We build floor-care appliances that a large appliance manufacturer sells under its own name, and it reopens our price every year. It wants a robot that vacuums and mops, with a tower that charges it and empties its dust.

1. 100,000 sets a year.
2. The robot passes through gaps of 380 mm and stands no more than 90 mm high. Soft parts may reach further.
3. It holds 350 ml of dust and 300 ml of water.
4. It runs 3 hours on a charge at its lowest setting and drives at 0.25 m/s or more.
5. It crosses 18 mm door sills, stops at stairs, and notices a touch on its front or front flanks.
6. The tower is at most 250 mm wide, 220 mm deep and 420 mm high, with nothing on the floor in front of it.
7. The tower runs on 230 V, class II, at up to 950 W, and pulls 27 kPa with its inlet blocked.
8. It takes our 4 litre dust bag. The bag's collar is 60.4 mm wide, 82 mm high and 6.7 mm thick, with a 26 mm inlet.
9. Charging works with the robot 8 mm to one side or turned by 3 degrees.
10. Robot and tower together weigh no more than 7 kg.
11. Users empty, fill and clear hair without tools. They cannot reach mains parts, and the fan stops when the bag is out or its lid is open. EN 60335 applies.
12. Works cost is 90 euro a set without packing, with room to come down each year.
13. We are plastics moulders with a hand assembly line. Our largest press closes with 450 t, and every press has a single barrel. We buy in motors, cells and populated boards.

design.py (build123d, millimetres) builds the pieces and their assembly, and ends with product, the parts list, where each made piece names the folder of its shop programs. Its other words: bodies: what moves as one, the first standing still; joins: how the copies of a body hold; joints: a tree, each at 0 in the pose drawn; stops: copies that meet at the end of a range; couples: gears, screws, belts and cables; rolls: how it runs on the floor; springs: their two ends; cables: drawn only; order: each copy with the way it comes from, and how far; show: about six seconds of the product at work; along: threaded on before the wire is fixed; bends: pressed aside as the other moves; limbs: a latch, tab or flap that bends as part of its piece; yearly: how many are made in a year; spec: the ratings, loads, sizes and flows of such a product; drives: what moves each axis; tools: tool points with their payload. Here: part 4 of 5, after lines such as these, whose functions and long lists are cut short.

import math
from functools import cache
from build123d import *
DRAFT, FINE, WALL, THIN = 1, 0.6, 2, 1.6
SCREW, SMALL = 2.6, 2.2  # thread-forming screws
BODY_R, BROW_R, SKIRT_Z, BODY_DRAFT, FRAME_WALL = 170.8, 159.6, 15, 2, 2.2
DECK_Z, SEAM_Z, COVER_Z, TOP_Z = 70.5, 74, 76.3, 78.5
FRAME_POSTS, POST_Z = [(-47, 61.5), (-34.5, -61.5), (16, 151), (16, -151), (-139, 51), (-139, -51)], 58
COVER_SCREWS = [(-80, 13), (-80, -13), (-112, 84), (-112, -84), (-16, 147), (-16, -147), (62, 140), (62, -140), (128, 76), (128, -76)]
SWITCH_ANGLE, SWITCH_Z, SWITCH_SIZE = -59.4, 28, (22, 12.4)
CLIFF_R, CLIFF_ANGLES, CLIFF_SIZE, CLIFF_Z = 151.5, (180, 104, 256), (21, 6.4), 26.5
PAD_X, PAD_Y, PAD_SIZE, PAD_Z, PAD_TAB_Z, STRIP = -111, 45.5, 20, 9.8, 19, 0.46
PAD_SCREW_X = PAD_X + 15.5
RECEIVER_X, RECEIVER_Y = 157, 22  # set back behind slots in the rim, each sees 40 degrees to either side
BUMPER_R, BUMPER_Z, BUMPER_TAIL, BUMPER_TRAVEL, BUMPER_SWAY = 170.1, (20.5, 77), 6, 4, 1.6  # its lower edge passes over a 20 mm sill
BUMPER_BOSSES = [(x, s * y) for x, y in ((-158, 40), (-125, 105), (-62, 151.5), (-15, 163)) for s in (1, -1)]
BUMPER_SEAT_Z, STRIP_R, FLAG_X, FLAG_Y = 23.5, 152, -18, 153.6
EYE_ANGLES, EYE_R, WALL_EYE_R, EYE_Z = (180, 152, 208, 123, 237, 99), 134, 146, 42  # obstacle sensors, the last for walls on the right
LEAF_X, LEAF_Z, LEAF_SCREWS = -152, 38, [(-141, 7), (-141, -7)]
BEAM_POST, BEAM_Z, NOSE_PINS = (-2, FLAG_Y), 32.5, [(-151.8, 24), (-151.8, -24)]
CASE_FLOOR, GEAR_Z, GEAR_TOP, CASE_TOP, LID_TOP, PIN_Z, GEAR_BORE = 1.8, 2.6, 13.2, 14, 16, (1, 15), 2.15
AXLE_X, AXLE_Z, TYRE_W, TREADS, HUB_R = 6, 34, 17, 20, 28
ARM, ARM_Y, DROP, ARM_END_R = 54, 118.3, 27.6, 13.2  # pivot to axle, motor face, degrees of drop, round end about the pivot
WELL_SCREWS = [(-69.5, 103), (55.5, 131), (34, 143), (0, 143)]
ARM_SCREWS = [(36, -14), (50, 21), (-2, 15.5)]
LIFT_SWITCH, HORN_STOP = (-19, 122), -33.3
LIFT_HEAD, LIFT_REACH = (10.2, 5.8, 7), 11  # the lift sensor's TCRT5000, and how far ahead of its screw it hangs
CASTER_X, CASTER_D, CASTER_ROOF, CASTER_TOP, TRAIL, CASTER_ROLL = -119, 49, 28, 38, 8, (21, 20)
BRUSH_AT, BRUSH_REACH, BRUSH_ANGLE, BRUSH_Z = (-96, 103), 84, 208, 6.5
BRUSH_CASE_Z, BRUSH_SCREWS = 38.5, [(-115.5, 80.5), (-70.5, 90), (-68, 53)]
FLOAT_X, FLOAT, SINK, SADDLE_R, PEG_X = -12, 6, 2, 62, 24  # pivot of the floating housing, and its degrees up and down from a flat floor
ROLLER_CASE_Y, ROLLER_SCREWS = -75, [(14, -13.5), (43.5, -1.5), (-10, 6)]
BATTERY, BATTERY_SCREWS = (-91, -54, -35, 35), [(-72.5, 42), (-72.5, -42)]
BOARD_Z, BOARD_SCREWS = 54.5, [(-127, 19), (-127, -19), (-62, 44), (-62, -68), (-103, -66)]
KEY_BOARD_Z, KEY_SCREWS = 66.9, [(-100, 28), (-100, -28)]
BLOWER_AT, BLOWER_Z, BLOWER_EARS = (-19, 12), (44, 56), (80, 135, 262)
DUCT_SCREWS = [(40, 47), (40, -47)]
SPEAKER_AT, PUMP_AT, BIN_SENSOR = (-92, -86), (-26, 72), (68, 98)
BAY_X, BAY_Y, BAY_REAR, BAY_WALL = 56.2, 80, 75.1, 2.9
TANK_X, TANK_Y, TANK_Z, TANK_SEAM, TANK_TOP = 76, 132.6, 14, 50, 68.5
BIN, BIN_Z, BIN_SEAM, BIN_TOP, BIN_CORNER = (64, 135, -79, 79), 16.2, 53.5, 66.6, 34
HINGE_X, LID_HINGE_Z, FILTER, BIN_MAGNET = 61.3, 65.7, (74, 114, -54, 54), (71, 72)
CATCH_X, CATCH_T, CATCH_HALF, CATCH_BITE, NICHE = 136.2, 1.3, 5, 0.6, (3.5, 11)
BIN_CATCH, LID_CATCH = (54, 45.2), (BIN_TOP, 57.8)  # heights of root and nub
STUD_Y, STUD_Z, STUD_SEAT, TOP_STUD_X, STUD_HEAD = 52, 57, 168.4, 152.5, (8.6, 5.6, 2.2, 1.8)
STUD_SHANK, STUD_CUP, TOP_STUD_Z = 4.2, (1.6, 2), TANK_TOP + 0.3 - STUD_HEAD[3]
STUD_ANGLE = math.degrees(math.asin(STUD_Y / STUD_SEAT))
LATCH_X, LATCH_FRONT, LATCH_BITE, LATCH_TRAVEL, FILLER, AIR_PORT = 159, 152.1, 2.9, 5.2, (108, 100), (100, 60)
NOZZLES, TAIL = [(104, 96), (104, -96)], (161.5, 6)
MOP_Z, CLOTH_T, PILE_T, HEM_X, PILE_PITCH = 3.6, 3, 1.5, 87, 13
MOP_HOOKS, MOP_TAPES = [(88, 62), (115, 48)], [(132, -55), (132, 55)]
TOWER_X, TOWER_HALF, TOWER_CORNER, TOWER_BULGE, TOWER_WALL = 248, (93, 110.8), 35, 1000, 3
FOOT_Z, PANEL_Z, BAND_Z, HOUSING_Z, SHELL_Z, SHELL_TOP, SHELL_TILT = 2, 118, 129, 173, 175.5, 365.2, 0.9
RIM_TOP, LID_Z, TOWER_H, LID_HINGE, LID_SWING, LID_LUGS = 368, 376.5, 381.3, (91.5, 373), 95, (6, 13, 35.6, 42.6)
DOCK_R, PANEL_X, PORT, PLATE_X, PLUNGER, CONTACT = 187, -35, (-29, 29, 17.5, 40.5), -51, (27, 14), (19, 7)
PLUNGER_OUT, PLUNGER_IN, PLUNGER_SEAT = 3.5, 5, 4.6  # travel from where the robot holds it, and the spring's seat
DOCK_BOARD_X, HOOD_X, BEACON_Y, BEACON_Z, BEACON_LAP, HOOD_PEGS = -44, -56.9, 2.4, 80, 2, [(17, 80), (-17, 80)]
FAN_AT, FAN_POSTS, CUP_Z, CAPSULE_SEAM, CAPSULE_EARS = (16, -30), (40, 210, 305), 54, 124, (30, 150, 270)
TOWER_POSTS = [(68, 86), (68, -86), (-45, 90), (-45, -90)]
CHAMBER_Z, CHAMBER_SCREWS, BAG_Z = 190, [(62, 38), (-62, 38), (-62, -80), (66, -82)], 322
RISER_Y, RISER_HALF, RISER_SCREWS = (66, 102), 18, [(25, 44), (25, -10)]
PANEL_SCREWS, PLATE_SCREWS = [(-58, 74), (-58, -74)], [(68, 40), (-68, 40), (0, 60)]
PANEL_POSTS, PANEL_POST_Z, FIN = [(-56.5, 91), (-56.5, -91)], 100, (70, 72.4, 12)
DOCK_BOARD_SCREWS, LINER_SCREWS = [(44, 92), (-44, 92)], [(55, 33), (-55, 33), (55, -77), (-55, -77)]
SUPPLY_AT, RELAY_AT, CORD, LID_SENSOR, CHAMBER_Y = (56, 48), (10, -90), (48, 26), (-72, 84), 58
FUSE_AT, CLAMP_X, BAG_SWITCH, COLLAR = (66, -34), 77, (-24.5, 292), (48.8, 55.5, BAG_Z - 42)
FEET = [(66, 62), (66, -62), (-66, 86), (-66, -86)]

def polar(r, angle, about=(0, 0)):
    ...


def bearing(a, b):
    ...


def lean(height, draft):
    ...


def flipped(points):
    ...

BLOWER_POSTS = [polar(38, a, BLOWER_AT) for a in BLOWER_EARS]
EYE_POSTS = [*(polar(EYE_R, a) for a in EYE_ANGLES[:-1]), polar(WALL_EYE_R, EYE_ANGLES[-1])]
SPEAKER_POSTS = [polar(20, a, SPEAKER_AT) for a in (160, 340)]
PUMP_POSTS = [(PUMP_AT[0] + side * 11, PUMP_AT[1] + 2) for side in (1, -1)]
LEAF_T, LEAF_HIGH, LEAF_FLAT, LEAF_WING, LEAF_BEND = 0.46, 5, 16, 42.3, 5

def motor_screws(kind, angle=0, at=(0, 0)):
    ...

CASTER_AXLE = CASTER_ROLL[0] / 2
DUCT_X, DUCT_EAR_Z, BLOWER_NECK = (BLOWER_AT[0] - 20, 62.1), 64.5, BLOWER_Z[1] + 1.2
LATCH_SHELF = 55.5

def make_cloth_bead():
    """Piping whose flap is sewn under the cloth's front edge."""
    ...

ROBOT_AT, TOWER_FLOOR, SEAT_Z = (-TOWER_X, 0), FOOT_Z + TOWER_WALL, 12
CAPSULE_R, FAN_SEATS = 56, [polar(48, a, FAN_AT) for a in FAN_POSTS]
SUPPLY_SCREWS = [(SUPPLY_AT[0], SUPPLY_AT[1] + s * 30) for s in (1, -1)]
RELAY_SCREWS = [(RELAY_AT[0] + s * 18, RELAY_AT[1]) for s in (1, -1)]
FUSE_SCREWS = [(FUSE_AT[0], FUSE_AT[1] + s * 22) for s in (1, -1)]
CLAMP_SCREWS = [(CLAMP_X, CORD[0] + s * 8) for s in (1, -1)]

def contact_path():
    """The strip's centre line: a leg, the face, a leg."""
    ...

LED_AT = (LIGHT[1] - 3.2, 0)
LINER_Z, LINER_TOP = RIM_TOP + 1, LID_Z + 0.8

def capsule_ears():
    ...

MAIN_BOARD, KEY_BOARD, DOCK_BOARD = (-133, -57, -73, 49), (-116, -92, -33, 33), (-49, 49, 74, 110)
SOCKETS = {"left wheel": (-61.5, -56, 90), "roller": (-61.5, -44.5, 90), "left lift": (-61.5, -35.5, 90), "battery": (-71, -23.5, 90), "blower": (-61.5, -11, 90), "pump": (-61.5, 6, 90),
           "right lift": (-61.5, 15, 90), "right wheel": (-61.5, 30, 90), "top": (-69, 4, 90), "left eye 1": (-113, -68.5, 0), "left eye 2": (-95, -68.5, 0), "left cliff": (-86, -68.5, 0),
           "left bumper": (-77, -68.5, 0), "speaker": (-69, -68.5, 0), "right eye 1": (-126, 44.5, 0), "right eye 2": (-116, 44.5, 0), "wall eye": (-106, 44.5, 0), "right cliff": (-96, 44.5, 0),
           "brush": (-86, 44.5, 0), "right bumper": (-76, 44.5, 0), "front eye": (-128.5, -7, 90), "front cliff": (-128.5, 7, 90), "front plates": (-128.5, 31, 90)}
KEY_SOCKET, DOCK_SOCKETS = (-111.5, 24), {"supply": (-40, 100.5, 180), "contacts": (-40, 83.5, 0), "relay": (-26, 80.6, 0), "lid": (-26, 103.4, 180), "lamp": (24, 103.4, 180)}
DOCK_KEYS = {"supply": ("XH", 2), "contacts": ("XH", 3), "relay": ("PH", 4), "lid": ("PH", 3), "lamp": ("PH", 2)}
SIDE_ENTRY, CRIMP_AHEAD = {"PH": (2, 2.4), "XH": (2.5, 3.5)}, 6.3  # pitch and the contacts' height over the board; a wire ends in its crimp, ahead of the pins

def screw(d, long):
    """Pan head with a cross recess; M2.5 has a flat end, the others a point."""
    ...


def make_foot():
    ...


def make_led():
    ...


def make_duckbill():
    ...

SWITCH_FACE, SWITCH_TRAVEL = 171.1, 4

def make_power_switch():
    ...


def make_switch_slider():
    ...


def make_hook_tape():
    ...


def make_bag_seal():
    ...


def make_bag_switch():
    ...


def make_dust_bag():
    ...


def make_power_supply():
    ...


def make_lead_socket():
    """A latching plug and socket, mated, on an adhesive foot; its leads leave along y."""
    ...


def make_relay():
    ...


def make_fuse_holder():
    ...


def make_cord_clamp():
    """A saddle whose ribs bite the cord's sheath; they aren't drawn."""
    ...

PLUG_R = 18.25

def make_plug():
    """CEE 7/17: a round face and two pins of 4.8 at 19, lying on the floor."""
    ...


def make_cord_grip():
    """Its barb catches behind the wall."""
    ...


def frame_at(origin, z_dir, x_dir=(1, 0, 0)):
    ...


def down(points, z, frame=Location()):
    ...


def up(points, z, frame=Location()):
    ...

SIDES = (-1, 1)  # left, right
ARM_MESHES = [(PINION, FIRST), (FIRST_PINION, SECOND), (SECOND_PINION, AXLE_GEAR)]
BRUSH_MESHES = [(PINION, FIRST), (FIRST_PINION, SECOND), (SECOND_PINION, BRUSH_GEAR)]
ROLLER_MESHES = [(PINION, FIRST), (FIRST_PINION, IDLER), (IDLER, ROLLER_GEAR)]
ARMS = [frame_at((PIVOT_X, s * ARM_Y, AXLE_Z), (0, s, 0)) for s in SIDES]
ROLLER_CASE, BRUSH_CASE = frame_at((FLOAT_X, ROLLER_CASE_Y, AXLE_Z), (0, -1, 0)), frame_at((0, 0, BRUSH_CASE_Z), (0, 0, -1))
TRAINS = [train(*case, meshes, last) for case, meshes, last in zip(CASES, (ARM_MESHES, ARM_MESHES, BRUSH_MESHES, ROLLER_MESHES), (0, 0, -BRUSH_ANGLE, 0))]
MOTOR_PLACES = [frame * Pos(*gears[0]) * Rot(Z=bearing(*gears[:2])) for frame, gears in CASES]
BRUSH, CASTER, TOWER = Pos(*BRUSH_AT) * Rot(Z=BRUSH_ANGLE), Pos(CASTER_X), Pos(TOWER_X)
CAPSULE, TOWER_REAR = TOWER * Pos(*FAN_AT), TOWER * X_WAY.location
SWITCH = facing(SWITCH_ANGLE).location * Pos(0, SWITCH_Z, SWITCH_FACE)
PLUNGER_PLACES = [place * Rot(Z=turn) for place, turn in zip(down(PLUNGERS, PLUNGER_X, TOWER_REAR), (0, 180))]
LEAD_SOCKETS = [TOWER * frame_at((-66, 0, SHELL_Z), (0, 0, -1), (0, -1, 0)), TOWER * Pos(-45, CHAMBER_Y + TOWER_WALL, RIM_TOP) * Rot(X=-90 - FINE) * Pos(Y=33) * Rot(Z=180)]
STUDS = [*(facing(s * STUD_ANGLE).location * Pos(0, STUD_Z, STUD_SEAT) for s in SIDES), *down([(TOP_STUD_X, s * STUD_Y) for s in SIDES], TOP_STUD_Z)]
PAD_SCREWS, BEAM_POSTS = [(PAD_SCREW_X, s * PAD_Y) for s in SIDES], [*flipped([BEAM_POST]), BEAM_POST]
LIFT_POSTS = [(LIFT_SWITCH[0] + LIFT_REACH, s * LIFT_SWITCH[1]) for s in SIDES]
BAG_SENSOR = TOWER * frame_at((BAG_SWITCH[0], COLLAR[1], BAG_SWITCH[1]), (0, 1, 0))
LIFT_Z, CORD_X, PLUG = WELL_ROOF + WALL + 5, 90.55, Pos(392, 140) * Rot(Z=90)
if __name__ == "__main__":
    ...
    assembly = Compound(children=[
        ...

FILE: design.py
        frame_at((TANK_X + lean(AIR_PORT[1] - TANK_Z, BODY_DRAFT), *AIR_PORT), (-1, 0, 0), (0, 1, 0)) * make_duckbill(),  # Air valve-1
        SWITCH * make_power_switch(),  # Power switch-1
        SWITCH * Pos(SWITCH_TRAVEL / 2) * make_switch_slider(),  # Switch slider-1
        *[place * make_hook_tape() for place in down(MOP_TAPES, MOP_Z + 0.6)],  # Hook tape
        Location() * make_cloth_bead(),  # Cloth bead-1
        TOWER * make_dust_bag(),  # Dust bag-1
        TOWER * frame_at((0, COLLAR[1], BAG_Z), (0, 1, 0)) * make_bag_seal(),  # Bag seal-1
        BAG_SENSOR * make_bag_switch(),  # Bag switch-1
        *[place * make_lead_socket() for place in LEAD_SOCKETS],  # Lead socket
        TOWER * Pos(*FUSE_AT, SEAT_Z) * make_fuse_holder(),  # Fuse holder-1
        TOWER * Pos(CLAMP_X, *CORD) * make_cord_clamp(),  # Cord clamp-1
        TOWER * Pos(*SUPPLY_AT, SEAT_Z) * make_power_supply(),  # Power supply-1
        TOWER * Pos(*RELAY_AT, SEAT_Z) * make_relay(),  # Relay-1
        TOWER_REAR * Pos(*CORD, CORD_X) * make_cord_grip(),  # Cord grip-1
        PLUG * make_plug(),  # Plug-1
        TOWER * Pos(*LED_AT, SHELL_Z - 1) * make_led(),  # Status lamp-1
        *[place * make_foot() for place in down(FEET, FOOT_Z, TOWER)],  # Foot
        *[place * screw(2.5, 5) for motor, kind in zip(MOTOR_PLACES, ("wheel", "wheel", "brush", "roller")) for place in down(motor_screws(kind), CASE_FLOOR, motor)],  # Motor screw
        *[place * screw(SMALL, 8) for place in down(ARM_SCREWS, LID_TOP, ARMS[0]) + down(flipped(ARM_SCREWS), LID_TOP, ARMS[1]) + down(ROLLER_SCREWS, LID_TOP, ROLLER_CASE)],  # Gear case screw
        *[place * screw(SCREW, 8) for place in down(flipped(WELL_SCREWS) + WELL_SCREWS, AXLE_Z + WALL)],  # Wheel housing screw
        *[place * screw(SCREW, 10) for place in down(BRUSH_SCREWS, BRUSH_CASE_Z - CASE_TOP + WALL)],  # Brush case screw
        *[place * screw(SCREW, 8) for place in down(BATTERY_SCREWS, 44) + down(BLOWER_POSTS, BLOWER_Z[0] + WALL)],  # Unit screw
        *[place * screw(SCREW, 8) for place in down(BOARD_SCREWS, BOARD_Z + THIN)],  # Board screw
        *[place * screw(SMALL, 6) for place in down(LEAF_SCREWS, LEAF_Z + LEAF_T) + down(PAD_SCREWS, PAD_TAB_Z + STRIP)],  # Tab screw
        *[place * screw(SMALL, 6) for points, z in ((EYE_POSTS, EYE_Z), (BEAM_POSTS, BEAM_Z), (LIFT_POSTS, LIFT_Z), (SPEAKER_POSTS, 26), (PUMP_POSTS, 22)) for place in down(points, z + THIN)],  # Sensor screw
        *[place * screw(SMALL, 6) for place in up(COVER_SCREWS, DECK_Z + WALL - THIN)],  # Cover screw
        *[place * screw(SMALL, 6) for place in up(KEY_SCREWS, KEY_BOARD_Z) + up([BIN_SENSOR], 66.5 - THIN)],  # Deck screw
        *[place * screw(SMALL, 8) for place in up(DUCT_SCREWS, DUCT_EAR_Z - 0.06)],  # Duct screw
        *[place * screw(SCREW, 10) for place in up(FRAME_POSTS, POST_Z - WALL)],  # Frame screw
        *[place * screw(SMALL, 6) for place in up(BUMPER_BOSSES, BUMPER_Z[0] + 1.9)],  # Strip screw
        *[place * screw(SCREW, 8) for place in down(SUPPLY_SCREWS + RELAY_SCREWS + FUSE_SCREWS + RISER_SCREWS + PANEL_SCREWS, SEAT_Z + 1.8, TOWER) + down(CLAMP_SCREWS, CORD[1] + 1.8, TOWER)
          + down(PANEL_POSTS, PANEL_POST_Z + 1.8, TOWER)],  # Floor screw
        *[place * screw(SMALL, 6) for place in down(DOCK_BOARD_SCREWS, DOCK_BOARD_X + THIN, TOWER_REAR)],  # Panel screw
        *[place * screw(SMALL, 8) for place in down(PLATE_SCREWS, PLATE_X + WALL, TOWER_REAR)],  # Port screw
        *[place * screw(SCREW, 8) for place in down(capsule_ears(), CAPSULE_SEAM + WALL, CAPSULE)],  # Upper screw
        *[place * screw(SCREW, 10) for place in down(CHAMBER_SCREWS, CHAMBER_Z, TOWER)],  # Chamber screw
        *[place * screw(SCREW, 10) for place in up(FAN_SEATS, CUP_Z - WALL, TOWER) + up(TOWER_POSTS, SHELL_Z - WALL, TOWER)],  # Post screw
        *[place * screw(SMALL, 6) for place in up(LINER_SCREWS, LINER_Z + 2.4, TOWER) + up([LID_SENSOR], RIM_TOP - WALL - 6 - THIN, TOWER)],  # Lid screw
    ])

# ---------------------------------------------------------------- the product

UP, DOWN, FRONT, REAR, LEFT, RIGHT = (0, 0, 1), (0, 0, -1), (-1, 0, 0), (1, 0, 0), (0, -1, 0), (0, 1, 0)
WHITE, BLACK, GREY, SLATE, IVORY = "#f4f4f4 plastic", "#0d0d0e plastic", "#8e9092 plastic", "#2a2b2d plastic", "#ece8dc plastic"
TANK_OUT, BAG_OUT, TOWER_AWAY, BIN_OPEN, FILTER_OPEN, KEY_STROKE = 200, 180, 600, 181, 189, 0.5


def made(material, finish, *names, **more):
    return {name: {"folder": name.lower().replace(" ", "_"), "material": material, "finish": finish, **more} for name in names}


def unit(what, material, finish, **more):
    return {"bought": what, "material": material, "finish": finish, **more}


def motor(name, what, grams):
    tapped = [{"male": False, "d": 2.5, "pitch": 0.45, "from": [*at, 0], "to": [*at, -4]} for at in motor_screws(name.split()[0].lower())]
    return {name: unit(what, "steel DC01", "zinc steel", grams=grams, threads=tapped), f"{name} rotor": unit(what, "stainless steel 420", "stainless")}


def some(name, first, last=None):
    return [f"{name}-{k}" for k in range(first, (last or first) + 1)]


def one(*names):
    return [f"{name}-1" for name in names]


def join(how, base, *others):
    return [[other, base, how] for other in others]


def put(copies, way=UP, travel=100, **more):
    return {"put": [copies] if isinstance(copies, str) else copies, "from": way, "travel": travel, **more}


def group(name, *steps):
    return {"group": name, "steps": list(steps)}


def hinge(name, on, place, axis, **more):
    at = tuple(place.position) if isinstance(place, Location) else place
    return {"name": name, "type": "hinge", "on": on, "moves": name, "at": at, "axis": axis, **more}


def slide(name, on, at, axis, ends, **more):
    return hinge(name, on, at, axis, range=ends, **more) | {"type": "slide"}


def catch_swing(root, nub):
    """Degrees by which a catch bends to pass its nub with 0.3 to spare."""
    return round(math.degrees((CATCH_BITE + 0.3) / (root - nub)), 1)


def stops(joint, ends):
    return [{"joint": joint, "at": at, "between": pair} for at, pair in ends.items()]


# The four gear trains: name, carrier, output joint, axis, meshes, and the copies from the motor's rotor to the last gear
GEARING = [("left", "left arm", "left wheel", RIGHT, ARM_MESHES, ["Wheel motor rotor-1", "Pinion-1", "First gear-1", "Second gear-1", "Axle gear-1"]),
           ("right", "right arm", "right wheel", RIGHT, ARM_MESHES, ["Wheel motor rotor-2", "Pinion-2", "First gear-2", "Second gear-2", "Axle gear-2"]),
           ("brush", "chassis", "side brush", UP, BRUSH_MESHES, ["Brush motor rotor-1", "Pinion-3", "First gear-3", "Second gear-3", "Brush gear-1"]),
           ("roller", "roller housing", "roller", RIGHT, ROLLER_MESHES, ["Roller motor rotor-1", "Roller pinion-1", "First gear-4", "Idler gear-1", "Roller gear-1"])]
gear_bodies, gear_joints, gear_couples = {}, [], []
for (name, carrier, output, axis, meshes, copies), places in zip(GEARING, TRAINS):
    shafts = [f"{name} rotor", f"{name} first gear", f"{name} second gear", output]
    gear_bodies |= dict(zip(shafts, (copies[:2], copies[2:3], copies[3:4])))
    gear_joints += [hinge(shaft, carrier, place, axis) for shaft, place in zip(shafts, places)]
    gear_couples += [{"follows": shafts[k], "drive": shafts[k + 1], "ratio": -meshes[k][1][1] / meshes[k][0][1], "between": copies[k + 1:k + 3]} for k in (2, 1, 0)]
HANDS = [("left", "Left", 1, LEFT, RIGHT), ("right", "Right", 2, RIGHT, LEFT)]  # body, piece, copy, outward, inward


def wheel_module(hand, Hand, k, out, inward):
    """Steps that build one wheel's drive."""
    return [group(f"{hand} wheel", put(f"Wheel-{k}"), put(f"Tyre-{k}", out, 30), put(f"Wheel axle-{k}", inward, 40)),
            group(f"{hand} lid", put(f"{Hand} arm lid-1"), put([f"Lid bearing inner-{k}", f"Lid bearing outer-{k}"], inward, 12)),
            group(f"{hand} drive", put(f"{Hand} arm-1"), put([f"Wheel bearing inner-{k}", f"Wheel bearing outer-{k}"], out, 25), put(some("Gear pin", 2 * k - 1, 2 * k), out, 20),
                  put([f"Wheel motor-{k}", f"Wheel motor rotor-{k}"], inward, 40), put(some("Motor screw", 2 * k - 1, 2 * k), out, 20), put(f"Pinion-{k}", out, 20), put(f"@{hand} wheel", inward, 50),
                  put(f"Axle gear-{k}", out, 20), put(f"First gear-{k}", out, 20), put(f"Second gear-{k}", out, 20), put(f"@{hand} lid", out, 20), put(some("Gear case screw", 3 * k - 2, 3 * k), out, 20))]


pieces = {
    **made("ABS", WHITE, "Chassis", "Frame", "Top cover"),
    **made("ABS", BLACK, "Bumper", "Left wheel housing", "Right wheel housing", "Left arm", "Right arm", "Left arm lid", "Right arm lid", "Wheel", "Caster swivel", "Brush case lid", "Battery cover",
           "Roller housing", "Roller case", "Roller pivot arm", "Roller tube", "Roller drive cap", "Roller idle cap", "Air duct", "Dust port", "Plunger", "Lid liner", "Fan grille",
           "Riser front", "Riser back", "Beacon hood", "Flap clamp"),
    **made("ABS", "#3c3d40 plastic", "Bumper strip"), **made("ABS", GREY, "Roller guard", "Mop mount", "Bin top", "Filter lid"), **made("ABS", "#d5d6d8 plastic", "Keypad"),
    **made("ABS", SLATE, "Lid"), **made("ABS V0", SLATE, "Tower housing"), **made("ABS V0", WHITE, "Shell"), **made("ABS V0", BLACK, "Bag chamber"),  # what encloses the mains parts is flame-retardant
    **made("PC", "#050506 plastic", "Bumper window"), **made("PC V0", "#050506 plastic", "Front panel"), **made("PC", WHITE, "Light guide"),  # the black grade passes infrared
    **made("ABS", "#4a4b4e plastic", "Tank", "Tank cap"), **made("ABS", "clear", "Bin"),  # the clear grade, MABS
    **made("PA6-GF30 V0", BLACK, "Motor cup", "Motor cap"), **made("PA6", WHITE, "Side brush"), **made("PA6", BLACK, "Caster roller"), **made("PA6", IVORY, "First gear", "Axle gear", "Brush gear", "Roller gear"),
    **made("acetal (POM)", WHITE, "Pinion", "Roller pinion", "Second gear", "Idler gear"), **made("acetal (POM)", GREY, "Tail roller", "Roller bearing cap", "Tank latch"), **made("acetal (POM)", BLACK, "Brush case", "Roller case lid"),
    **made("TPE", "black rubber", "Tyre", "Inlet boot", "Port lip", "Roller blade"), **made("TPE", "grey rubber", "Guard lip", "Tank plug"), **made("TPE", WHITE, "Brush arms"), **made("rubber", "black rubber", "Motor collar", "Motor foot"),
    **made("silicone", "grey rubber", "Emptying flap", "Inlet flap"), **made("foam", "black foam", "Outlet gasket", "Blower gasket", "Port gasket", "Lid gasket", "Bag gasket", "Fan gasket", "Fan filter"),
    **made("felt", "#cfcfd2 felt", "Mop cloth", "Mop pile"), **made("stainless steel 304", "stainless", "Charging plate", "Plunger contact"), **made("spring steel", "zinc steel", "Bumper spring", flexible=True),
    **made("spring steel", "zinc steel", "Wheel spring"), **made("stainless steel 304", "stainless", "Latch spring", "Plunger spring"),
    **made("cold-heading steel C10C", "zinc steel", "Wheel axle", "Caster stem"), **made("brass C260", "nickel", "Contact stud"), **made("FR4", "green", "Main board", "Key board", "Dock board"),
    **motor("Wheel motor", "DC motor 370, 12 V 3 W, with Hall encoder", 54), **motor("Brush motor", "DC motor 500, 12 V 1.5 W", 44), **motor("Roller motor", "DC motor 385, 12 V 9 W", 74),
    "Blower": unit("brushless motor 14.4 V 15 W with radial fan", "PBT-GF30", BLACK, grams=95), "Blower rotor": unit("brushless motor 14.4 V 15 W with radial fan", "PBT-GF30", GREY),
    "Vacuum motor": unit("vacuum motor 230 V 950 W with thermal fuse", "galvanised steel DX51D", "zinc steel", grams=960),
    "Vacuum rotor": unit("vacuum motor 230 V 950 W with thermal fuse", "aluminium 5052-H32", "aluminium"),
    "Power switch": unit("slide switch 30 V 3 A with bezel", "PA6", "#b9babc plastic", grams=2), "Switch slider": unit("slide switch 30 V 3 A with bezel", "PA6", "#a4a5a8 plastic", grams=0.3),
    **{name: {"bought": what} for what, names in {
        "BEARING 685": ["Wheel bearing inner", "Wheel bearing outer"], "BEARING 684": ["Lid bearing inner", "Lid bearing outer"], "ISO2338 2x14": ["Gear pin"],
        "MAGNET 8x3": ["Magnet"], "FOOT 12x2": ["Foot"], "LED 3": ["Status lamp"], "ISO7045 M2.5x5": ["Motor screw"],  # with a locking patch
        "TAPPING 2.2x6": ["Tab screw", "Sensor screw", "Cover screw", "Deck screw", "Strip screw", "Panel screw", "Lid screw"], "TAPPING 2.2x8": ["Gear case screw", "Duct screw", "Port screw"],
        "TAPPING 2.6x8": ["Wheel housing screw", "Unit screw", "Board screw", "Floor screw", "Upper screw"], "TAPPING 2.6x10": ["Brush case screw", "Frame screw", "Post screw", "Chamber screw"]}.items() for name in names},
    **{name: unit(f"knurled hinge pin {size}", "stainless steel 304", "stainless", grams=grams) for name, size, grams in (
        ("Caster axle", "2.5 x 30", 1.2), ("Roller pin", "3 x 14", 0.8), ("Tail axle", "2 x 16", 0.4), ("Bin pin", "2 x 8", 0.2), ("Filter lid pin", "2 x 16", 0.4), ("Lid pin", "3 x 36", 2))},
    **{name: unit(f"self-adhesive foam tape {size}", "foam", "black foam", grams=0.2) for name, size in (("Bin seal", "2.7 x 1.4"), ("Filter seal", "2.7 x 1.4"), ("Spout seal", "6 x 1.2"))},
    "Nozzle ring": unit("EPDM ring 6.4 x 9.5 x 3", "rubber", "black rubber", grams=0.1), "Air valve": unit("silicone duckbill valve 4 mm", "silicone", "grey rubber", grams=0.1),
    "Bag switch": unit("sealed push switch 30 V 0.1 A", "PA6", BLACK, grams=1.5), "Bag seal": unit("nonwoven dust bag 4 l with collar", "foam", "black foam", grams=0.2),
    "Fuse holder": unit("covered fuse holder 250 V with fuse 5 x 20 T6.3 A", "PBT-GF30", BLACK, grams=7), "Cord clamp": unit("cord clamp for 6.2 mm, holes at 16", "PA6", WHITE, grams=0.6),
    "Brush bush": unit("sintered bush 6 x 9 x 5", "sintered bronze", "bronze", grams=1.2), "Roller bush": unit("sintered bush 10 x 12 x 5", "sintered bronze", "bronze", grams=1.1),
    "Tuft": unit("tuft of nylon bristles", "PA6", "#8b8c8f plastic", grams=0.3), "Bristle strip": unit("strip of nylon bristles", "PA6", "#1c1c1e plastic", grams=2),
    "Battery": unit("Li-ion pack of four 18650 cells, 14.4 V 2600 mAh, with protection and thermistor", "PVC", "#2f6fc0 plastic", grams=195),
    "Filter": unit("pleated HEPA filter 108 x 40 x 7", "PP", WHITE, grams=10), "Dust bag": unit("nonwoven dust bag 4 l with collar", "felt", "white felt", grams=35),
    "Cliff sensor": unit("infrared cliff sensor 3.3 V", "PC", BLACK, grams=2), "Obstacle sensor": unit("infrared obstacle and beacon sensor 3.3 V", "PC", BLACK, grams=3),
    "Bumper sensor": unit("slotted photo-interrupter 3.3 V", "PC", BLACK, grams=1), "Lift sensor": unit("reflective photo sensor TCRT5000 on its board, 3.3 V", "PC", BLACK, grams=0.6),
    "Reed switch": unit("reed switch module", "PC", BLACK, grams=0.6), "Docking receiver": unit("infrared receiver 38 kHz 3.3 V", "PC", BLACK, grams=0.3),
    "Deck contact": unit("spring-loaded contact 2 A, stroke 1.5", "brass C360", "brass", grams=0.8), "Speaker": unit("speaker 32 mm, 32 ohm 0.5 W", "ABS", BLACK, grams=9),
    "Air pump": unit("diaphragm air pump 3 V 0.4 W", "ABS", GREY, grams=14), "Air nipple": unit("silicone hose nipple", "silicone", "grey rubber", grams=0.4),
    "Drip valve": unit("silicone duckbill valve 4 mm", "silicone", "grey rubber", grams=0.1), "Hook tape": unit("hook-and-loop tape 20 x 50, both halves", "PA6", WHITE, grams=0.4),
    "Cloth bead": unit("keder piping 3.2 with flap", "PVC", "#cfcfd2 plastic", grams=4), "Lead socket": unit("in-line connector JST SM, 2 poles", "PA6", BLACK, grams=1),
    "Power supply": unit("encapsulated power supply 230 V to 24 V 0.9 A, class II, with fuse", "PBT-GF30", BLACK, grams=60), "Relay": unit("flanged relay 250 V 16 A, coil 24 V", "PBT-GF30", BLACK, grams=25),
    "Cord grip": unit("strain relief grommet for a 10 mm hole", "rubber", "black rubber", grams=2), "Plug": unit("moulded mains plug CEE 7/17 with cord", "PVC", BLACK, grams=24),
}

bodies = {
    "chassis": one("Chassis"),
    **{f"{hand} arm": [*one(f"{Hand} arm", f"{Hand} arm lid"), f"Wheel motor-{k}", f"Wheel bearing outer-{k}", f"Lid bearing outer-{k}", *some("Gear pin", 2 * k - 1, 2 * k), *some("Motor screw", 2 * k - 1, 2 * k),
                       *some("Gear case screw", 3 * k - 2, 3 * k)] for hand, Hand, k, *_ in HANDS},
    **{f"{hand} wheel": [f"{name}-{k}" for name in ("Wheel", "Tyre", "Wheel axle", "Axle gear", "Wheel bearing inner", "Lid bearing inner")] for hand, Hand, k, *_ in HANDS},
    "side brush": [*one("Brush gear", "Side brush", "Brush arms"), *some("Tuft", 1, 3)],
    "roller housing": [*one("Roller housing", "Roller case", "Roller case lid", "Roller pivot arm", "Roller guard", "Guard lip", "Roller motor", "Roller bearing cap", "Roller bush"),
                       *some("Gear pin", 7, 8), *some("Motor screw", 7, 8), *some("Gear case screw", 7, 9)],
    "roller": [*one("Roller tube", "Roller drive cap", "Roller idle cap", "Roller pin", "Roller gear"), *some("Roller blade", 1, 2), *some("Bristle strip", 1, 2)],
    **gear_bodies,
    "caster": one("Caster swivel", "Caster stem", "Caster axle"), "caster roller": one("Caster roller"), "blower": one("Blower rotor"), "power switch": one("Switch slider"),
    "bumper": [*one("Bumper", "Bumper window", "Bumper strip"), *some("Strip screw", 1, 8)],
    "tank": [*one("Tank", "Tank cap", "Tank plug", "Tail axle", "Mop mount", "Mop cloth", "Mop pile", "Cloth bead", "Bin", "Spout seal", "Emptying flap", "Inlet flap", "Latch spring", "Air valve"),
             *some("Flap clamp", 1, 2), *some("Nozzle ring", 1, 2), *some("Contact stud", 1, 4), *some("Drip valve", 1, 2), *some("Hook tape", 1, 2), *some("Bin pin", 1, 2)],
    "tank latch": one("Tank latch"), "tail roller": one("Tail roller"), "bin top": [*one("Bin top", "Bin seal", "Filter", "Magnet"), *some("Filter lid pin", 1, 2)], "filter lid": one("Filter lid", "Filter seal"),
    "tower": [*one("Tower housing", "Front panel", "Dust port", "Port lip", "Port gasket", "Shell", "Light guide", "Bag chamber", "Fan filter", "Fan grille", "Riser front", "Riser back", "Bag gasket", "Motor cup", "Motor cap",
                   "Motor collar", "Motor foot", "Fan gasket", "Dock board", "Beacon hood", "Vacuum motor", "Bag switch", "Power supply", "Relay", "Fuse holder", "Cord clamp", "Cord grip", "Status lamp", "Plug"), "Reed switch-2", "Lid screw-5",
              *some("Plunger spring", 1, 2), *some("Lid pin", 1, 2), *some("Lead socket", 1, 2), *some("Foot", 1, 4), *some("Floor screw", 1, 14), *some("Panel screw", 1, 2), *some("Port screw", 1, 3),
              *some("Upper screw", 1, 3), *some("Chamber screw", 1, 4), *some("Post screw", 1, 7)],
    "tower fan": one("Vacuum rotor"), "bag": one("Dust bag", "Bag seal"), "lid": [*one("Lid", "Lid liner", "Lid gasket"), "Magnet-2", *some("Lid screw", 1, 4)],
    **{f"plunger {k}": [f"Plunger-{k}", f"Plunger contact-{k}"] for k in (1, 2)},
}

joins = [
    *([copies[1], copies[0], "press"] for *_, copies in GEARING),
    *(pair for hand, Hand, k, *_ in HANDS for pair in (
        *join("press", f"Wheel axle-{k}", f"Wheel-{k}", f"Axle gear-{k}", f"Wheel bearing inner-{k}", f"Lid bearing inner-{k}"), *join("overmould", f"Wheel-{k}", f"Tyre-{k}"),
        *join("press", f"{Hand} arm-1", f"Wheel bearing outer-{k}", *some("Gear pin", 2 * k - 1, 2 * k)), *join("press", f"{Hand} arm lid-1", f"Lid bearing outer-{k}"))),
    *join("press", "Caster swivel-1", "Caster stem-1", "Caster axle-1"), *join("press", "Brush case-1", *some("Gear pin", 5, 6)), *join("press", "Brush case lid-1", "Brush bush-1"),
    *join("snap", "Brush gear-1", "Side brush-1"), *(["Brush arms-1", insert, "overmould"] for insert in ("Side brush-1", *some("Tuft", 1, 3))),
    *join("weld", "Roller housing-1", "Roller case-1", "Roller pivot arm-1"), *join("press", "Roller case-1", "Roller bush-1", *some("Gear pin", 7, 8)), *join("snap", "Roller housing-1", "Roller guard-1"), *join("glue", "Roller guard-1", "Guard lip-1"),
    *join("glue", "Roller tube-1", "Roller drive cap-1", "Roller idle cap-1", *some("Roller blade", 1, 2), *some("Bristle strip", 1, 2)), *join("press", "Roller idle cap-1", "Roller pin-1"),
    *join("weld", "Bumper-1", "Bumper window-1"), *join("press", "Chassis-1", "Inlet boot-1", "Air nipple-1"), *join("glue", "Chassis-1", *some("Cliff sensor", 1, 3)),
    *join("glue", "Air duct-1", "Outlet gasket-1"), *join("glue", "Blower-1", "Blower gasket-1"),
    *join("snap", "Frame-1", "Power switch-1"), *join("press", "Frame-1", *some("Deck contact", 1, 2)), *join("glue", "Frame-1", *some("Docking receiver", 1, 2)),
    *join("weld", "Tank-1", "Tank cap-1"), *join("snap", "Tank-1", "Bin-1", "Mop mount-1"), *join("press", "Tank-1", "Tail axle-1", "Spout seal-1", *some("Nozzle ring", 1, 2), *some("Drip valve", 1, 2)), *join("press", "Tank cap-1", "Tank plug-1", "Air valve-1", *some("Contact stud", 1, 4)),
    *join("glue", "Bin-1", "Spout seal-1"), *join("weld", "Bin-1", *some("Flap clamp", 1, 2)), *join("press", "Bin-1", *some("Bin pin", 1, 2)), *join("press", "Bin top-1", "Filter-1", *some("Filter lid pin", 1, 2)),
    *join("glue", "Bin top-1", "Bin seal-1", "Magnet-1"), *join("glue", "Filter lid-1", "Filter seal-1"), *join("glue", "Mop mount-1", *some("Nozzle ring", 1, 2)),
    *join("glue", "Mop mount-1", *some("Hook tape", 1, 2)), *join("sew", "Mop cloth-1", "Mop pile-1", "Cloth bead-1", *some("Hook tape", 1, 2)),
    *join("glue", "Tower housing-1", *some("Foot", 1, 4)), *join("snap", "Tower housing-1", "Cord grip-1"), *join("press", "Dust port-1", "Port lip-1"), *([f"Plunger-{k}", f"Plunger contact-{k}", "overmould"] for k in (1, 2)),
    *join("press", "Dock board-1", "Beacon hood-1"), *join("glue", "Shell-1", "Lead socket-1"),
    *join("weld", "Riser back-1", "Riser front-1"), *join("glue", "Riser front-1", "Port gasket-1", "Bag gasket-1"), *join("glue", "Motor cap-1", "Fan gasket-1"),
    *join("press", "Vacuum motor-1", "Motor collar-1", "Motor foot-1"), *join("press", "Motor cup-1", "Motor foot-1"), *join("glue", "Shell-1", "Light guide-1"), *join("glue", "Light guide-1", "Status lamp-1"),
    *join("press", "Bag chamber-1", "Fan grille-1", *some("Lid pin", 1, 2)), *join("glue", "Bag chamber-1", "Bag switch-1", "Lead socket-2"), *join("glue", "Lid liner-1", "Magnet-2", "Lid gasket-1"),
]

joints = [
    *(hinge(f"{hand} arm", "chassis", ARMS[k - 1], RIGHT, range=[0, DROP], lifted=True) for hand, Hand, k, *_ in HANDS),
    hinge("roller housing", "chassis", ROLLER_CASE, LEFT, range=[-SINK, FLOAT], lifted=True, holds_by="load"),  # its weight lies on the roller, and the floor sets its height
    *gear_joints,
    hinge("caster", "chassis", CASTER, UP), hinge("caster roller", "caster", (CASTER_X + TRAIL, 0, CASTER_AXLE), RIGHT), hinge("blower", "chassis", (*BLOWER_AT, BLOWER_Z[0]), UP),
    slide("bumper", "chassis", (-BUMPER_R, 0, EYE_Z), REAR, [0, BUMPER_TRAVEL]),  # it also floats: 3.5 N on a flank swing it by 0.7 degrees, which sends that side's flag back
    slide("power switch", "chassis", SWITCH, (*polar(1, SWITCH_ANGLE - 90), 0), [0, SWITCH_TRAVEL], holds_by=one("Switch slider", "Power switch")),
    slide("tower", "chassis", TOWER, REAR, [0, TOWER_AWAY], loose=True),
    slide("tank", "chassis", (LATCH_X, 0, TANK_SEAM), REAR, [0, TANK_OUT], comes_out=True, after={"tower": TOWER_AWAY, "tank latch": LATCH_TRAVEL}),
    slide("tank latch", "tank", (LATCH_X, 0, LATCH_SHELF), DOWN, [0, LATCH_TRAVEL]), hinge("tail roller", "tank", (TAIL[0], 0, TAIL[1]), RIGHT),
    *(hinge(name, on, (HINGE_X, 0, z), LEFT, range=[0, wide], holds_by=one(*caught), after={"tower": TOWER_AWAY, "tank latch": LATCH_TRAVEL, "tank": TANK_OUT, f"{name} catch": catch_swing(*catch)})
      for name, on, z, wide, caught, catch in (("bin top", "tank", BIN_SEAM, BIN_OPEN, ("Bin top", "Bin"), BIN_CATCH), ("filter lid", "bin top", LID_HINGE_Z, FILTER_OPEN, ("Filter lid", "Bin top"), LID_CATCH))),
    hinge("lid", "tower", (TOWER_X + LID_HINGE[0], 0, LID_HINGE[1]), RIGHT, range=[0, LID_SWING], holds_by="hand"), hinge("tower fan", "tower", CAPSULE, UP),
    slide("bag", "tower", (TOWER_X, COLLAR[1], BAG_Z), UP, [0, BAG_OUT], comes_out=True, holds_by="hand", after={"lid": LID_SWING}),  # let go, its collar sinks back onto the stops
    *(slide(f"plunger {k}", "tower", PLUNGER_PLACES[k - 1], REAR, [-PLUNGER_OUT, PLUNGER_IN], after={"tower": TOWER_AWAY}) for k in (1, 2)),
]

robot_order = [
    put("Chassis-1"), {"put": some("Charging plate", 1, 2), "turn": {"at": (PAD_X - PAD_SIZE / 2 + STRIP, 0, PAD_Z + 4), "axis": LEFT, "angle": 30}, "path": [[1.4, 0, 0], [0, 0, 100]]},
    put(some("Tab screw", 3, 4)), put(some("Cliff sensor", 1, 3)), put("Air nipple-1", REAR, 130), put("Inlet boot-1", REAR, 140),
    group("caster", put("Caster swivel-1"), put("Caster roller-1", DOWN, 30), put("Caster axle-1", RIGHT, 45)), put("@caster", DOWN, 40), put("Caster stem-1"),
    group("roller drive", put("Roller case-1"), put([*some("Gear pin", 7, 8), "Roller bush-1"], LEFT, 20), put(one("Roller motor", "Roller motor rotor"), RIGHT, 20), put(some("Motor screw", 7, 8), LEFT, 20), put("Roller pinion-1", LEFT, 20),
          put("First gear-4", LEFT, 20), put("Idler gear-1", LEFT, 20), put("Roller gear-1", LEFT, 20), put("Roller case lid-1", LEFT, 20), put(some("Gear case screw", 7, 9), LEFT, 20)),
    group("roller housing", put("Roller housing-1"), put("@roller drive", LEFT, 60), put("Roller pivot arm-1", RIGHT, 20)), put("@roller housing"),
    *(step for hand in HANDS for step in (*wheel_module(*hand), put(f"@{hand[0]} drive"), put(f"{hand[1]} wheel housing-1"))),
    put(some("Wheel housing screw", 1, 8)), put(some("Lift sensor", 1, 2)), put(some("Sensor screw", 9, 10)), put(some("Wheel spring", 1, 2)),
    group("brush lid", put("Brush case lid-1"), put("Brush bush-1", UP, 20)),
    group("brush drive", put("Brush case-1"), put(some("Gear pin", 5, 6), DOWN, 20), put(one("Brush motor", "Brush motor rotor"), UP, 20), put(some("Motor screw", 5, 6), DOWN, 20), put("Pinion-3", DOWN, 20),
          put("Brush gear-1", DOWN, 20), put("First gear-3", DOWN, 20), put("Second gear-3", DOWN, 20), put("@brush lid", DOWN, 25)),
    put("@brush drive"), put(some("Brush case screw", 1, 3)), put("Battery-1"), put("Battery cover-1"), put(one("Blower", "Blower rotor")), put(some("Unit screw", 1, 5)), put("Blower gasket-1"),
    put("Bumper spring-1"), put(some("Tab screw", 1, 2)), put([*one("Speaker", "Air pump"), *some("Obstacle sensor", 1, 6), *some("Bumper sensor", 1, 2)]), put(some("Sensor screw", 1, 8) + some("Sensor screw", 11, 14)),
    put("Main board-1"), put(some("Board screw", 1, 5)),
    group("bin top", put("Bin top-1"), put("Bin seal-1", DOWN, 10)), group("filter lid", put("Filter lid-1"), put("Filter seal-1", DOWN, 10)),
    group("bin", put("Bin-1"), put("Emptying flap-1", REAR, 35), put("Flap clamp-1", REAR, 35), *({"put": [copy], "path": [[6, 0, 0], [0, 0, 40]]} for copy in ("Inlet flap-1", "Flap clamp-2")),
          put("Spout seal-1", REAR, 15), put("@bin top", UP, 10), put("Bin pin-1", LEFT, 25), put("Bin pin-2", RIGHT, 25), put(one("Magnet", "Filter"), UP, 20),
          put("@filter lid", UP, 20), put("Filter lid pin-1", LEFT, 30), put("Filter lid pin-2", RIGHT, 30)),
    group("cloth", put("Mop cloth-1"), put("Cloth bead-1", FRONT, 20), put("Mop pile-1", DOWN, 10)),
    group("mop", put("Mop mount-1"), put(some("Nozzle ring", 1, 2), UP, 15), put(some("Hook tape", 1, 2), DOWN, 10), put("@cloth", RIGHT, 290)),
    # The studs' wires are soldered on while the cap is still open
    group("tank cap", put("Tank cap-1"), put("Air valve-1", FRONT, 10), put(some("Contact stud", 3, 4), UP, 10), *(put(f"Contact stud-{k + 1}", (*polar(1, s * STUD_ANGLE), 0), 10) for k, s in enumerate(SIDES))),
    group("tank", put("Tank-1"), put(some("Drip valve", 1, 2), UP, 50), put("Tail roller-1", DOWN, 15), put("Tail axle-1", RIGHT, 25), put("Latch spring-1", UP, 15), put("Tank latch-1", UP, 15), put("@tank cap", UP, 30),
          put("Tank plug-1", UP, 10), put("@bin", FRONT, 100), put("@mop", DOWN, 15)),
    put("@tank", REAR, TANK_OUT),
    group("cover", put("Top cover-1"), put("Keypad-1", DOWN, 15)), group("duct", put("Air duct-1"), put("Outlet gasket-1", REAR, 10)),
    group("top", put("Frame-1"), put(some("Deck contact", 1, 2) + some("Docking receiver", 1, 2), UP, 15), put(one("Power switch", "Switch slider"), (*polar(1, SWITCH_ANGLE), 0), 30), put("@cover", UP, 15),
          put(some("Cover screw", 1, 10), DOWN), put("@duct", DOWN), put(one("Key board", "Reed switch"), DOWN), put(some("Deck screw", 1, 3) + some("Duct screw", 1, 2), DOWN)),
    # All leads of the top end in one plug, whose loop lets the top stand 100 higher while it is plugged in
    put("@top"), put(some("Frame screw", 1, 6), DOWN),
    group("bumper", put("Bumper-1"), put("Bumper window-1", FRONT, 190)), put("@bumper", FRONT, 190), put("Bumper strip-1", DOWN, 40), put(some("Strip screw", 1, 8), DOWN, 40),
    group("side brush", put("Side brush-1"), put("Brush arms-1", DOWN, 20), *(put(f"Tuft-{k + 1}", (*polar(1, BRUSH_ANGLE + 120 * k), 0), 10) for k in range(3))), put("@side brush", DOWN, 30),
    group("roller", put("Roller tube-1"), *(put(name, (*(v * s for v, s in zip(polar(1, a + 90), (1, 0))), -polar(1, a + 90)[1]), 20)
                                            for name, a in (("Roller blade-1", 45), ("Bristle strip-1", 135), ("Roller blade-2", 225), ("Bristle strip-2", 315))),
          put("Roller drive cap-1", LEFT, 15), put("Roller idle cap-1", RIGHT, 15), put("Roller pin-1", RIGHT, 15), put("Roller bearing cap-1", RIGHT, 15)),
    {"put": ["@roller"], "path": [[0, 4.3, 0], [0, 0, -50]]}, group("guard", put("Roller guard-1"), put("Guard lip-1", DOWN, 10)), put("@guard", DOWN, 30),
]

tower_order = [
    group("riser", put("Riser back-1"), put("Riser front-1", FRONT, 10), put("Port gasket-1", FRONT, 10), put("Bag gasket-1", LEFT, 10)),
    *(group(f"plunger {k}", put(f"Plunger contact-{k}"), put(f"Plunger-{k}", REAR, 15)) for k in (1, 2)),
    # Leads are plugged into the dock board before it is screwed on; those of lamp and interlock end in the in-line sockets, which are closed while shell and chamber stand 80 higher
    group("dock board", put("Dock board-1"), put("Beacon hood-1", FRONT, 10)),
    group("panel", put("Front panel-1"), put(["@plunger 1", "@plunger 2"], REAR, 60), put(some("Plunger spring", 1, 2), REAR, 60), put("Dust port-1", REAR, 60), put("@dock board", REAR, 30),
          put(some("Panel screw", 1, 2) + some("Port screw", 1, 3), REAR, 30), put("Port lip-1", FRONT, 40)),
    group("motor", put(one("Vacuum motor", "Vacuum rotor")), put("Motor foot-1", DOWN, 15), put("Motor collar-1", UP, 25)),
    group("capsule", put("Motor cup-1"), put("@motor"), put("Motor cap-1", UP, 50), put(some("Upper screw", 1, 3), UP, 70), put("Fan gasket-1", UP, 10)),
    group("shell", put("Shell-1"), put("Light guide-1", DOWN, 10), put(one("Status lamp", "Lead socket"), DOWN, 10)),
    group("chamber", put("Bag chamber-1"), put(["Bag switch-1", "Lead socket-2"], RIGHT, 30), put("Reed switch-2", DOWN, 200), put("Lid screw-5", DOWN, 200)),
    group("lid", put("Lid liner-1"), put("Magnet-2", UP, 15), put("Lid-1", UP, 15), put(some("Lid screw", 1, 4), DOWN, 15), put("Lid gasket-1", DOWN, 10)),
    group("tower", put("Tower housing-1"), put(some("Foot", 1, 4), DOWN, 10), put("Cord grip-1", REAR, 15), put(one("Power supply", "Relay", "Fuse holder", "Cord clamp"), UP, 200), put("@riser", UP, 200), put("@panel", FRONT, 70),
          put(some("Floor screw", 1, 14), UP, 360), put("@capsule", UP, 300), put(some("Post screw", 1, 3), DOWN), put("@shell", UP, 200), put(some("Post screw", 4, 7), DOWN, 200), put("@chamber", UP, 200),
          put(some("Chamber screw", 1, 4), UP, 200), put("Fan filter-1", UP, 200), put("Fan grille-1", UP, 200), put(one("Dust bag", "Bag seal"), UP, 200), put("@lid", UP, 20), put("Lid pin-1", LEFT, 100), put("Lid pin-2", RIGHT, 100)),
    put("@tower", REAR, 60), put("Plug-1"),
]

RED, DARK, BROWN, BLUE = "red rubber", "black rubber", "brown rubber", "blue rubber"


def on(place, at, way):
    """A terminal on a placed part, and the way that its lead leaves."""
    return tuple((place * Pos(at)).position), tuple((place * Pos(way)).position - place.position)


def lead(d, finish, start, end, via, to="chassis", body="chassis"):
    return {"d": d, "finish": finish, "through": [[body, *start], *([body, at] for at in via), [to, end[0], [-v for v in end[1]]]]}


def pair(d, starts, end, via, *bodies):
    """A red and a black wire side by side, from two pins to two terminals."""
    apart = Vector(starts[0][1]).cross(Vector(end[1]))
    apart = (apart.normalized() if apart.length > 0.1 else Vector(REAR)) * d / 2
    moved = lambda at, side: tuple(Vector(at) + apart * side)
    return [lead(d, finish, start, (moved(end[0], 3 * s), end[1]), [moved(at, s) for at in via], *bodies) for finish, start, s in zip((RED, DARK), starts, SIDES)]


def plug(name, along=0):
    x, y, turn = SOCKETS[name]
    return (*polar(along, turn, (x, y)), BOARD_Z + THIN), UP


def pins(socket, name, span=2):
    """The first and the last pin of a socket."""
    return [socket(name, s * span / 2) for s in SIDES]


def eye_lead(k):
    return on(Pos(*EYE_POSTS[k], EYE_Z) * Rot(Z=EYE_ANGLES[k]), (4, 7, 8), FRONT)


def from_top(pin, d, finish, end, via):
    """A wire of the top's harness: from its pin of the one plug, round the loop that lies over the board, and on under the deck."""
    loop = [(-74, -4), (-84, -18), (-92, -42), (-106, -54), (-118, -42), (-112, -16), (-100, 4), (-86, 14)]
    spread, high = pin % 3 - 1, 62.3 + pin // 3 * 1.5
    ways = [bearing(a, b) for a, b in zip([loop[0], *loop], [*loop[1:], loop[-1]])]
    return lead(d, finish, plug("top", 2 * pin - 9), end, [*((*polar(1.6 * spread, way + 90, at), high) for at, way in zip(loop, ways)), *via])


def over_deck(pin, lane, end):
    """Up through the deck's window, and back along the lane between the cover's ribs."""
    high = SEAM_Z + 0.4
    via = [(-73, 24 + lane, 67), (-64, 26 + lane, 72.6), (-53, 21 + lane, high), (-42, 7 + lane, high), (-28, lane, high), (30, lane, high), (90, lane, high), (135, end[1] * 0.85, high)]
    return from_top(pin, 1.3, RED if end[1] > 0 else DARK, (end, FRONT), via)


def dock_plug(name, side=0):
    """The end of a lead in its plug on the dock board: -1 at the first pole, 1 at the last."""
    (across_board, high, turn), (series, poles) = DOCK_SOCKETS[name], DOCK_KEYS[name]
    pitch, over = SIDE_ENTRY[series]
    along = side * (poles - 1) * pitch / 2
    return (TOWER_X + DOCK_BOARD_X - over, -across_board + (along if turn else -along), high + (CRIMP_AHEAD if turn else -CRIMP_AHEAD)), UP if turn else DOWN


def in_line(k, end, side=0):
    """An end of an in-line connector: 1 for its socket, -1 for its plug."""
    return on(LEAD_SOCKETS[k], (side * 1.25, end * 10, 3), (0, end, 0))


def contact_tag(k):
    x, z = contact_path()[0]
    return on(PLUNGER_PLACES[k], (x, 0, z), UP)


def supply_top(x, y):
    return on(TOWER * Pos(*SUPPLY_AT, SEAT_Z), (x, y, 24), UP)


def relay_tag(x):
    return on(TOWER * Pos(*RELAY_AT, SEAT_Z), (x, 10, 14), RIGHT)


def fuse_tag(y):
    return on(TOWER * Pos(*FUSE_AT, SEAT_Z), (0, y, 14), UP)


def bag_tag(down_by):
    return on(BAG_SENSOR, (0, down_by, 16), UP)


def reed_tag(y):
    return on(TOWER, (LID_SENSOR[0] + 7, LID_SENSOR[1] + y, RIM_TOP - 9.6), DOWN)


def motor_tag(angle):
    return on(CAPSULE * Rot(Z=angle), (34, 0, 96), REAR)


# Rails of the robot
#   14.4 V, 2.4 A running and 5.8 A at the peak: battery (protected, with thermistor), 10 A plug, 8 A fuse, SUD45P03 main switch. The slide switch turns that off, and so cuts every drive.
#       wheels and their Hall encoders: two DRV8870 bridges, limited to 0.85 A, five-core leads "left wheel" and "right wheel"
#       roller (0.7 A, 2.5 A stalled, 3 A plug) and side brush (0.1 A, 0.35 A stalled, resettable fuse): QM6006D and AO3400A switches, leads "roller" and "brush"; a shunt on each tells jams
#       blower (1 A, with its own driver): four-core lead "blower", with speed and tacho lines
#   3.3 V, 2 A: AP63203 converter, fed through diodes by the battery or by the tower. Controller, gyroscope, air pump and speaker (AO3400A switches);
#       cliff, obstacle, wall, bumper and lift sensors, each on a three-core lead to the multiplexers; keys, bin sensor, docking receivers and slide switch on the plug "top"
#   24 V, 0.75 A: from the front plates or, through the tank's studs, the deck contacts and the plug "top", from the tower, to the LT3652HV charger (0.83 A, 16.73 V)
# Rails of the tower
#   230 V, 4.2 A, class II: cord, clamp, terminals of the supply, which has its own fuse; from there T6.3 A fuse, relay, vacuum motor
#   24 V, 0.9 A: supply to the dock board, which switches the plungers' contacts and the relay's coil; 5 V for beacons and lamp
#       the bag's switch and the lid's reed switch lie in series, and either stops the fan
cables = [
    *(lead(d, finish, ((*plug("battery", k * 3.96)[0][:2], BOARD_Z + 6), REAR), ((-62 + k * 2.4, -34, 38), LEFT),
           [(MAIN_BOARD[1], SOCKETS["battery"][1] + k * 3.96, BOARD_Z + 6), (-51.5 + k * 2, -27 + k * 3, 59.5), (-49 + k * 2, -37 - k, 51), (-56 + k, -43 - k * 2, 40)])
      for k, d, finish in ((-1, 1.8, RED), (0, 1, BLUE), (1, 1.8, DARK))),
    *(from_top(k, 1, finish, on(SWITCH, (-9.5, 3 * k - 1.5, -6.5), FRONT), [(-72, 13 + k, 67), (-58, -8 + k, 68), (-50, -50, 67 + k), (-20.5, -82, 63 + k), (37, -93, 64 + k), (59, -115.5, 59.5 + k), (64, -134, 40.5 + k)])
      for k, finish in enumerate((RED, DARK))),
    lead(2.4, DARK, plug("left wheel"), on(MOTOR_PLACES[0], (0, 9.5, -34), DOWN), [(-60.5, -57, 59.5), (-52, -67, 57)], "left arm"),

    lead(2.4, DARK, plug("right wheel"), on(MOTOR_PLACES[1], (0, -9.5, -34), DOWN), [(-59.5, 62.5, 60)], "right arm"),
    *pair(1.3, pins(plug, "roller", 2.5), on(MOTOR_PLACES[3], (0, 8, -41.5), DOWN), [(-28, -37, 54.5)], "roller housing"),
    *pair(1, pins(plug, "brush"), on(MOTOR_PLACES[2], (0, 8.2, -22), RIGHT), [(-88.5, 64, 64.5), (-84.5, 76.5, 62)]),
    lead(2.4, DARK, plug("blower"), ((BLOWER_AT[0] - 17, BLOWER_AT[1], 38), FRONT), [(-60, -10, 60.5), (-54.5, -3, 57), (-53.3, 3, 48), (-51.5, 6, 40.5)]),
    *pair(1, pins(plug, "pump", 1.5), ((PUMP_AT[0] - 7.5, PUMP_AT[1], 40), FRONT), [(-48.5, 38.5, 60.5), (-39, 51.5, 49.5)]),
    *pair(1, pins(plug, "speaker", 1.5), ((SPEAKER_AT[0], SPEAKER_AT[1] - 15, 29), UP), [(-74, -80, 59), (-88, -98, 44)]),
    lead(1.6, DARK, plug("front cliff"), ((*polar(CLIFF_R + 2.5, CLIFF_ANGLES[0]), CLIFF_Z + 2), UP), [(-150.5, 3, 56), (-154.5, 0, 38)]),
    lead(1.6, DARK, plug("right cliff"), ((*polar(CLIFF_R, CLIFF_ANGLES[1]), CLIFF_Z + 2), UP), [(-92.5, 90.5, 62.5), (-76.5, 110.5, 62), (-55.5, 140.5, 63)]),
    lead(1.6, DARK, plug("left cliff"), ((*polar(CLIFF_R, CLIFF_ANGLES[2]), CLIFF_Z + 2), UP), [(-85.5, -96.5, 62), (-73.5, -117, 62.5), (-55.5, -140.5, 63)]),
    lead(1.6, DARK, plug("front eye"), eye_lead(0), [(-133.5, -7, 57.5)]),
    lead(1.6, DARK, plug("right eye 1"), eye_lead(1), [(-125.5, 46, 59), (-123.5, 50, 57.5)]),
    lead(1.6, DARK, plug("left eye 1"), eye_lead(2), [(-112.5, -72, 60), (-111.5, -76.5, 55), (-112, -71.5, 50.5)]),
    lead(1.6, DARK, plug("right eye 2"), eye_lead(3), [(-105, 80, 60)]),
    lead(1.6, DARK, plug("left eye 2"), eye_lead(4), [(-92, -79.5, 62), (-82, -94, 53.5)]),
    lead(1.6, DARK, plug("wall eye"), eye_lead(5), [(-100, 80, 64), (-80, 112, 65), (-58, 141.5, 66), (-38, 143, 60), (-30, 142.5, 52.5)]),
    lead(1.6, DARK, plug("left bumper"), ((BEAM_POST[0] - 8, -FLAG_Y, BEAM_Z + THIN), UP), [(-76.5, -98.5, 62), (-55, -135.5, 66), (-39, -145, 61.5), (-20, -150, 44.5)]),
    lead(1.6, DARK, plug("right bumper"), ((BEAM_POST[0] - 8, FLAG_Y, BEAM_Z + THIN), UP), [(-71, 74, 64), (-70.5, 107, 64.5), (-56, 134.5, 66), (-44, 143, 65), (-20, 149, 62), (-8, 150, 52)]),
    lead(1.6, DARK, plug("left lift"), ((LIFT_SWITCH[0] - LIFT_HEAD[0] / 2, -LIFT_SWITCH[1], LIFT_Z + 0.8), FRONT), [(-47.5, -62.5, 63), (-33, -89.5, 65)]),
    lead(1.6, DARK, plug("right lift"), ((LIFT_SWITCH[0] - LIFT_HEAD[0] / 2, LIFT_SWITCH[1], LIFT_Z + 0.8), FRONT), [(-55.5, 35.5, 64), (-36.5, 60.5, 63), (-33, 76.5, 63), (-31, 99.5, 64.5)]),
    *(from_top(2 + k, 1, finish, ((BIN_SENSOR[0] - 3, BIN_SENSOR[1] - 9 + 2 * k, 65.7), FRONT), [(-64, 24 + k, 66), (-41.5, 35 + k, 64), (-8.5, 60 + k, 60), (9, 76 + k, 60), (40, 85.5 + k, 62.5)]) for k, finish in enumerate((RED, DARK))),
    lead(1.3, DARK, plug("front plates", 2.5), ((PAD_SCREW_X - 3, -(PAD_Y + 5), PAD_TAB_Z + STRIP), UP), [(-136, 21, 57), (-131.5, 9.5, 47.5), (-117, -13, 43.5), (-106.5, -41.5, 31.5)]),
    lead(1.3, RED, plug("front plates", -2.5), ((PAD_SCREW_X - 3, (PAD_Y + 5), PAD_TAB_Z + STRIP), UP), [(-130.5, 31, 59), (-135, 31.5, 56), (-126, 36.5, 40.5)]),
    from_top(8, 1.6, DARK, ((KEY_SOCKET[0] - 3, KEY_SOCKET[1], KEY_BOARD_Z + 3), FRONT), [(-86, 28, 64.5), (-102, 37, 65), (-120, 34, 67)]),
    lead(4, "clear", ((PUMP_AT[0] + 12, PUMP_AT[1] - 4, 50), REAR), ((BAY_REAR - 9, *AIR_PORT), FRONT), [(14.5, 82.5, 57.5), (45.5, 85.5, 58.5)]),
    lead(2.6, BROWN, supply_top(6, -18), fuse_tag(12), [(311, 22, 45), (313.5, -12, 41)], "tower", "tower"),
    lead(2.6, BROWN, fuse_tag(-12), relay_tag(10), [(306, -50, 38), (284, -54, 33), (270, -62, 27)], "tower", "tower"),
    lead(2.6, BROWN, relay_tag(3), motor_tag(270), [(262, -67, 55.5)], "tower", "tower"),
    lead(2.6, BLUE, supply_top(-6, -18), motor_tag(30), [(290.5, -1, 53), (297, -4, 82)], "tower", "tower"),
    lead(2.2, RED, supply_top(0, 16), dock_plug("supply"), [(291.5, 61, 51.5), (277.5, 48, 66), (252.5, 45.5, 82), (226, 41, 112), (210, 40, 121)], "tower", "tower"),
    *pair(1, pins(dock_plug, "relay"), relay_tag(-9), [(206, 18, 64), (210, -6, 49.5), (218, -31, 48), (231.5, -44.5, 43.5), (245.5, -58.5, 29.5)], "tower", "tower"),
    # Lamp and interlock: a slack lead from the dock board to each in-line connector, and short wires from there
    *pair(1, pins(dock_plug, "lamp"), in_line(0, -1), [(199, -26, 135), (186, -48, 146), (168, -44, 150), (166, -15, 148), (176, 25, 148), (198, 24, 160), (201, 6, 171)], "tower", "tower"),
    *(lead(1, finish, in_line(0, 1, s), on(TOWER, (LED_AT[0], -s * 1.25, SHELL_Z - 5), DOWN), [(167.5, -s * 1.25, 168), (164, -s * 1.25, 164)], "tower", "tower") for finish, s in zip((RED, DARK), SIDES)),
    *pair(1, pins(dock_plug, "lid"), in_line(1, -1), [(206.5, 37, 130.5), (214.5, 53.5, 156), (223.5, 64, 175.5), (221, 78, 186), (208, 89, 200), (180, 90, 225), (218, 92, 255), (184, 90, 280), (203, 72, 305)], "tower", "tower"),
    lead(1, RED, in_line(1, 1, -1), bag_tag(1.5), [(205, 69, 353), (210, 82, 345), (220, 86, 305)], "tower", "tower"),
    lead(1, RED, bag_tag(-1.5), reed_tag(1.5), [(219, 84, 303), (198, 86, 335)], "tower", "tower"),
    lead(1, DARK, in_line(1, 1, 1), reed_tag(-1.5), [(201, 70, 352), (196, 82, 346), (186, 82.5, 346)], "tower", "tower"),
    lead(1.3, RED, dock_plug("contacts", -1), contact_tag(0), [(205, 42, 64), (202, 43, 57.2), (195, 43, 57), (185, 43, 57)], "plunger 1", "tower"),
    lead(1.3, DARK, dock_plug("contacts", 1), contact_tag(1), [(203.5, 30, 68), (204, -22, 65), (205, -39, 59), (200, -43, 57), (194, -43, 57), (185, -43, 57)], "plunger 2", "tower"),
    *(over_deck(pin, s * 4.5, (TOP_STUD_X - 3.2, s * STUD_Y, SEAM_Z + 0.3)) for pin, s in zip((5, 4), SIDES)),
    *(over_deck(pin, s * 1.5, (RECEIVER_X, s * RECEIVER_Y, SEAM_Z - 0.6)) for pin, s in zip((6, 7), SIDES)),
    *(lead(1, RED if k else DARK, on(STUDS[k], (0, 0, -STUD_SHANK), DOWN), on(STUDS[k + 2], (0, 0, -STUD_SHANK), DOWN), [(152.5, s * 47, 55), (151, s * 42, 53), (151, s * 47, 48), (151.5, s * 54, 52)], "tank", "tank") for k, s in enumerate(SIDES)),
    lead(6.2, DARK, on(TOWER * Pos(*SUPPLY_AT, SEAT_Z), (13.6, 0, 14), REAR), on(PLUG, (-20, 0, PLUG_R), FRONT), [(TOWER_X + CLAMP_X, *CORD), (338, *CORD), (353, *CORD), (377, 55, 20), (390, 85, 16)], "tower", "tower"),
]

ROLL = 160
product = {
    "name": "Robot vacuum and mop with emptying tower", "yearly": 100000, "pieces": pieces, "bodies": bodies, "joins": joins, "joints": joints, "couples": gear_couples,
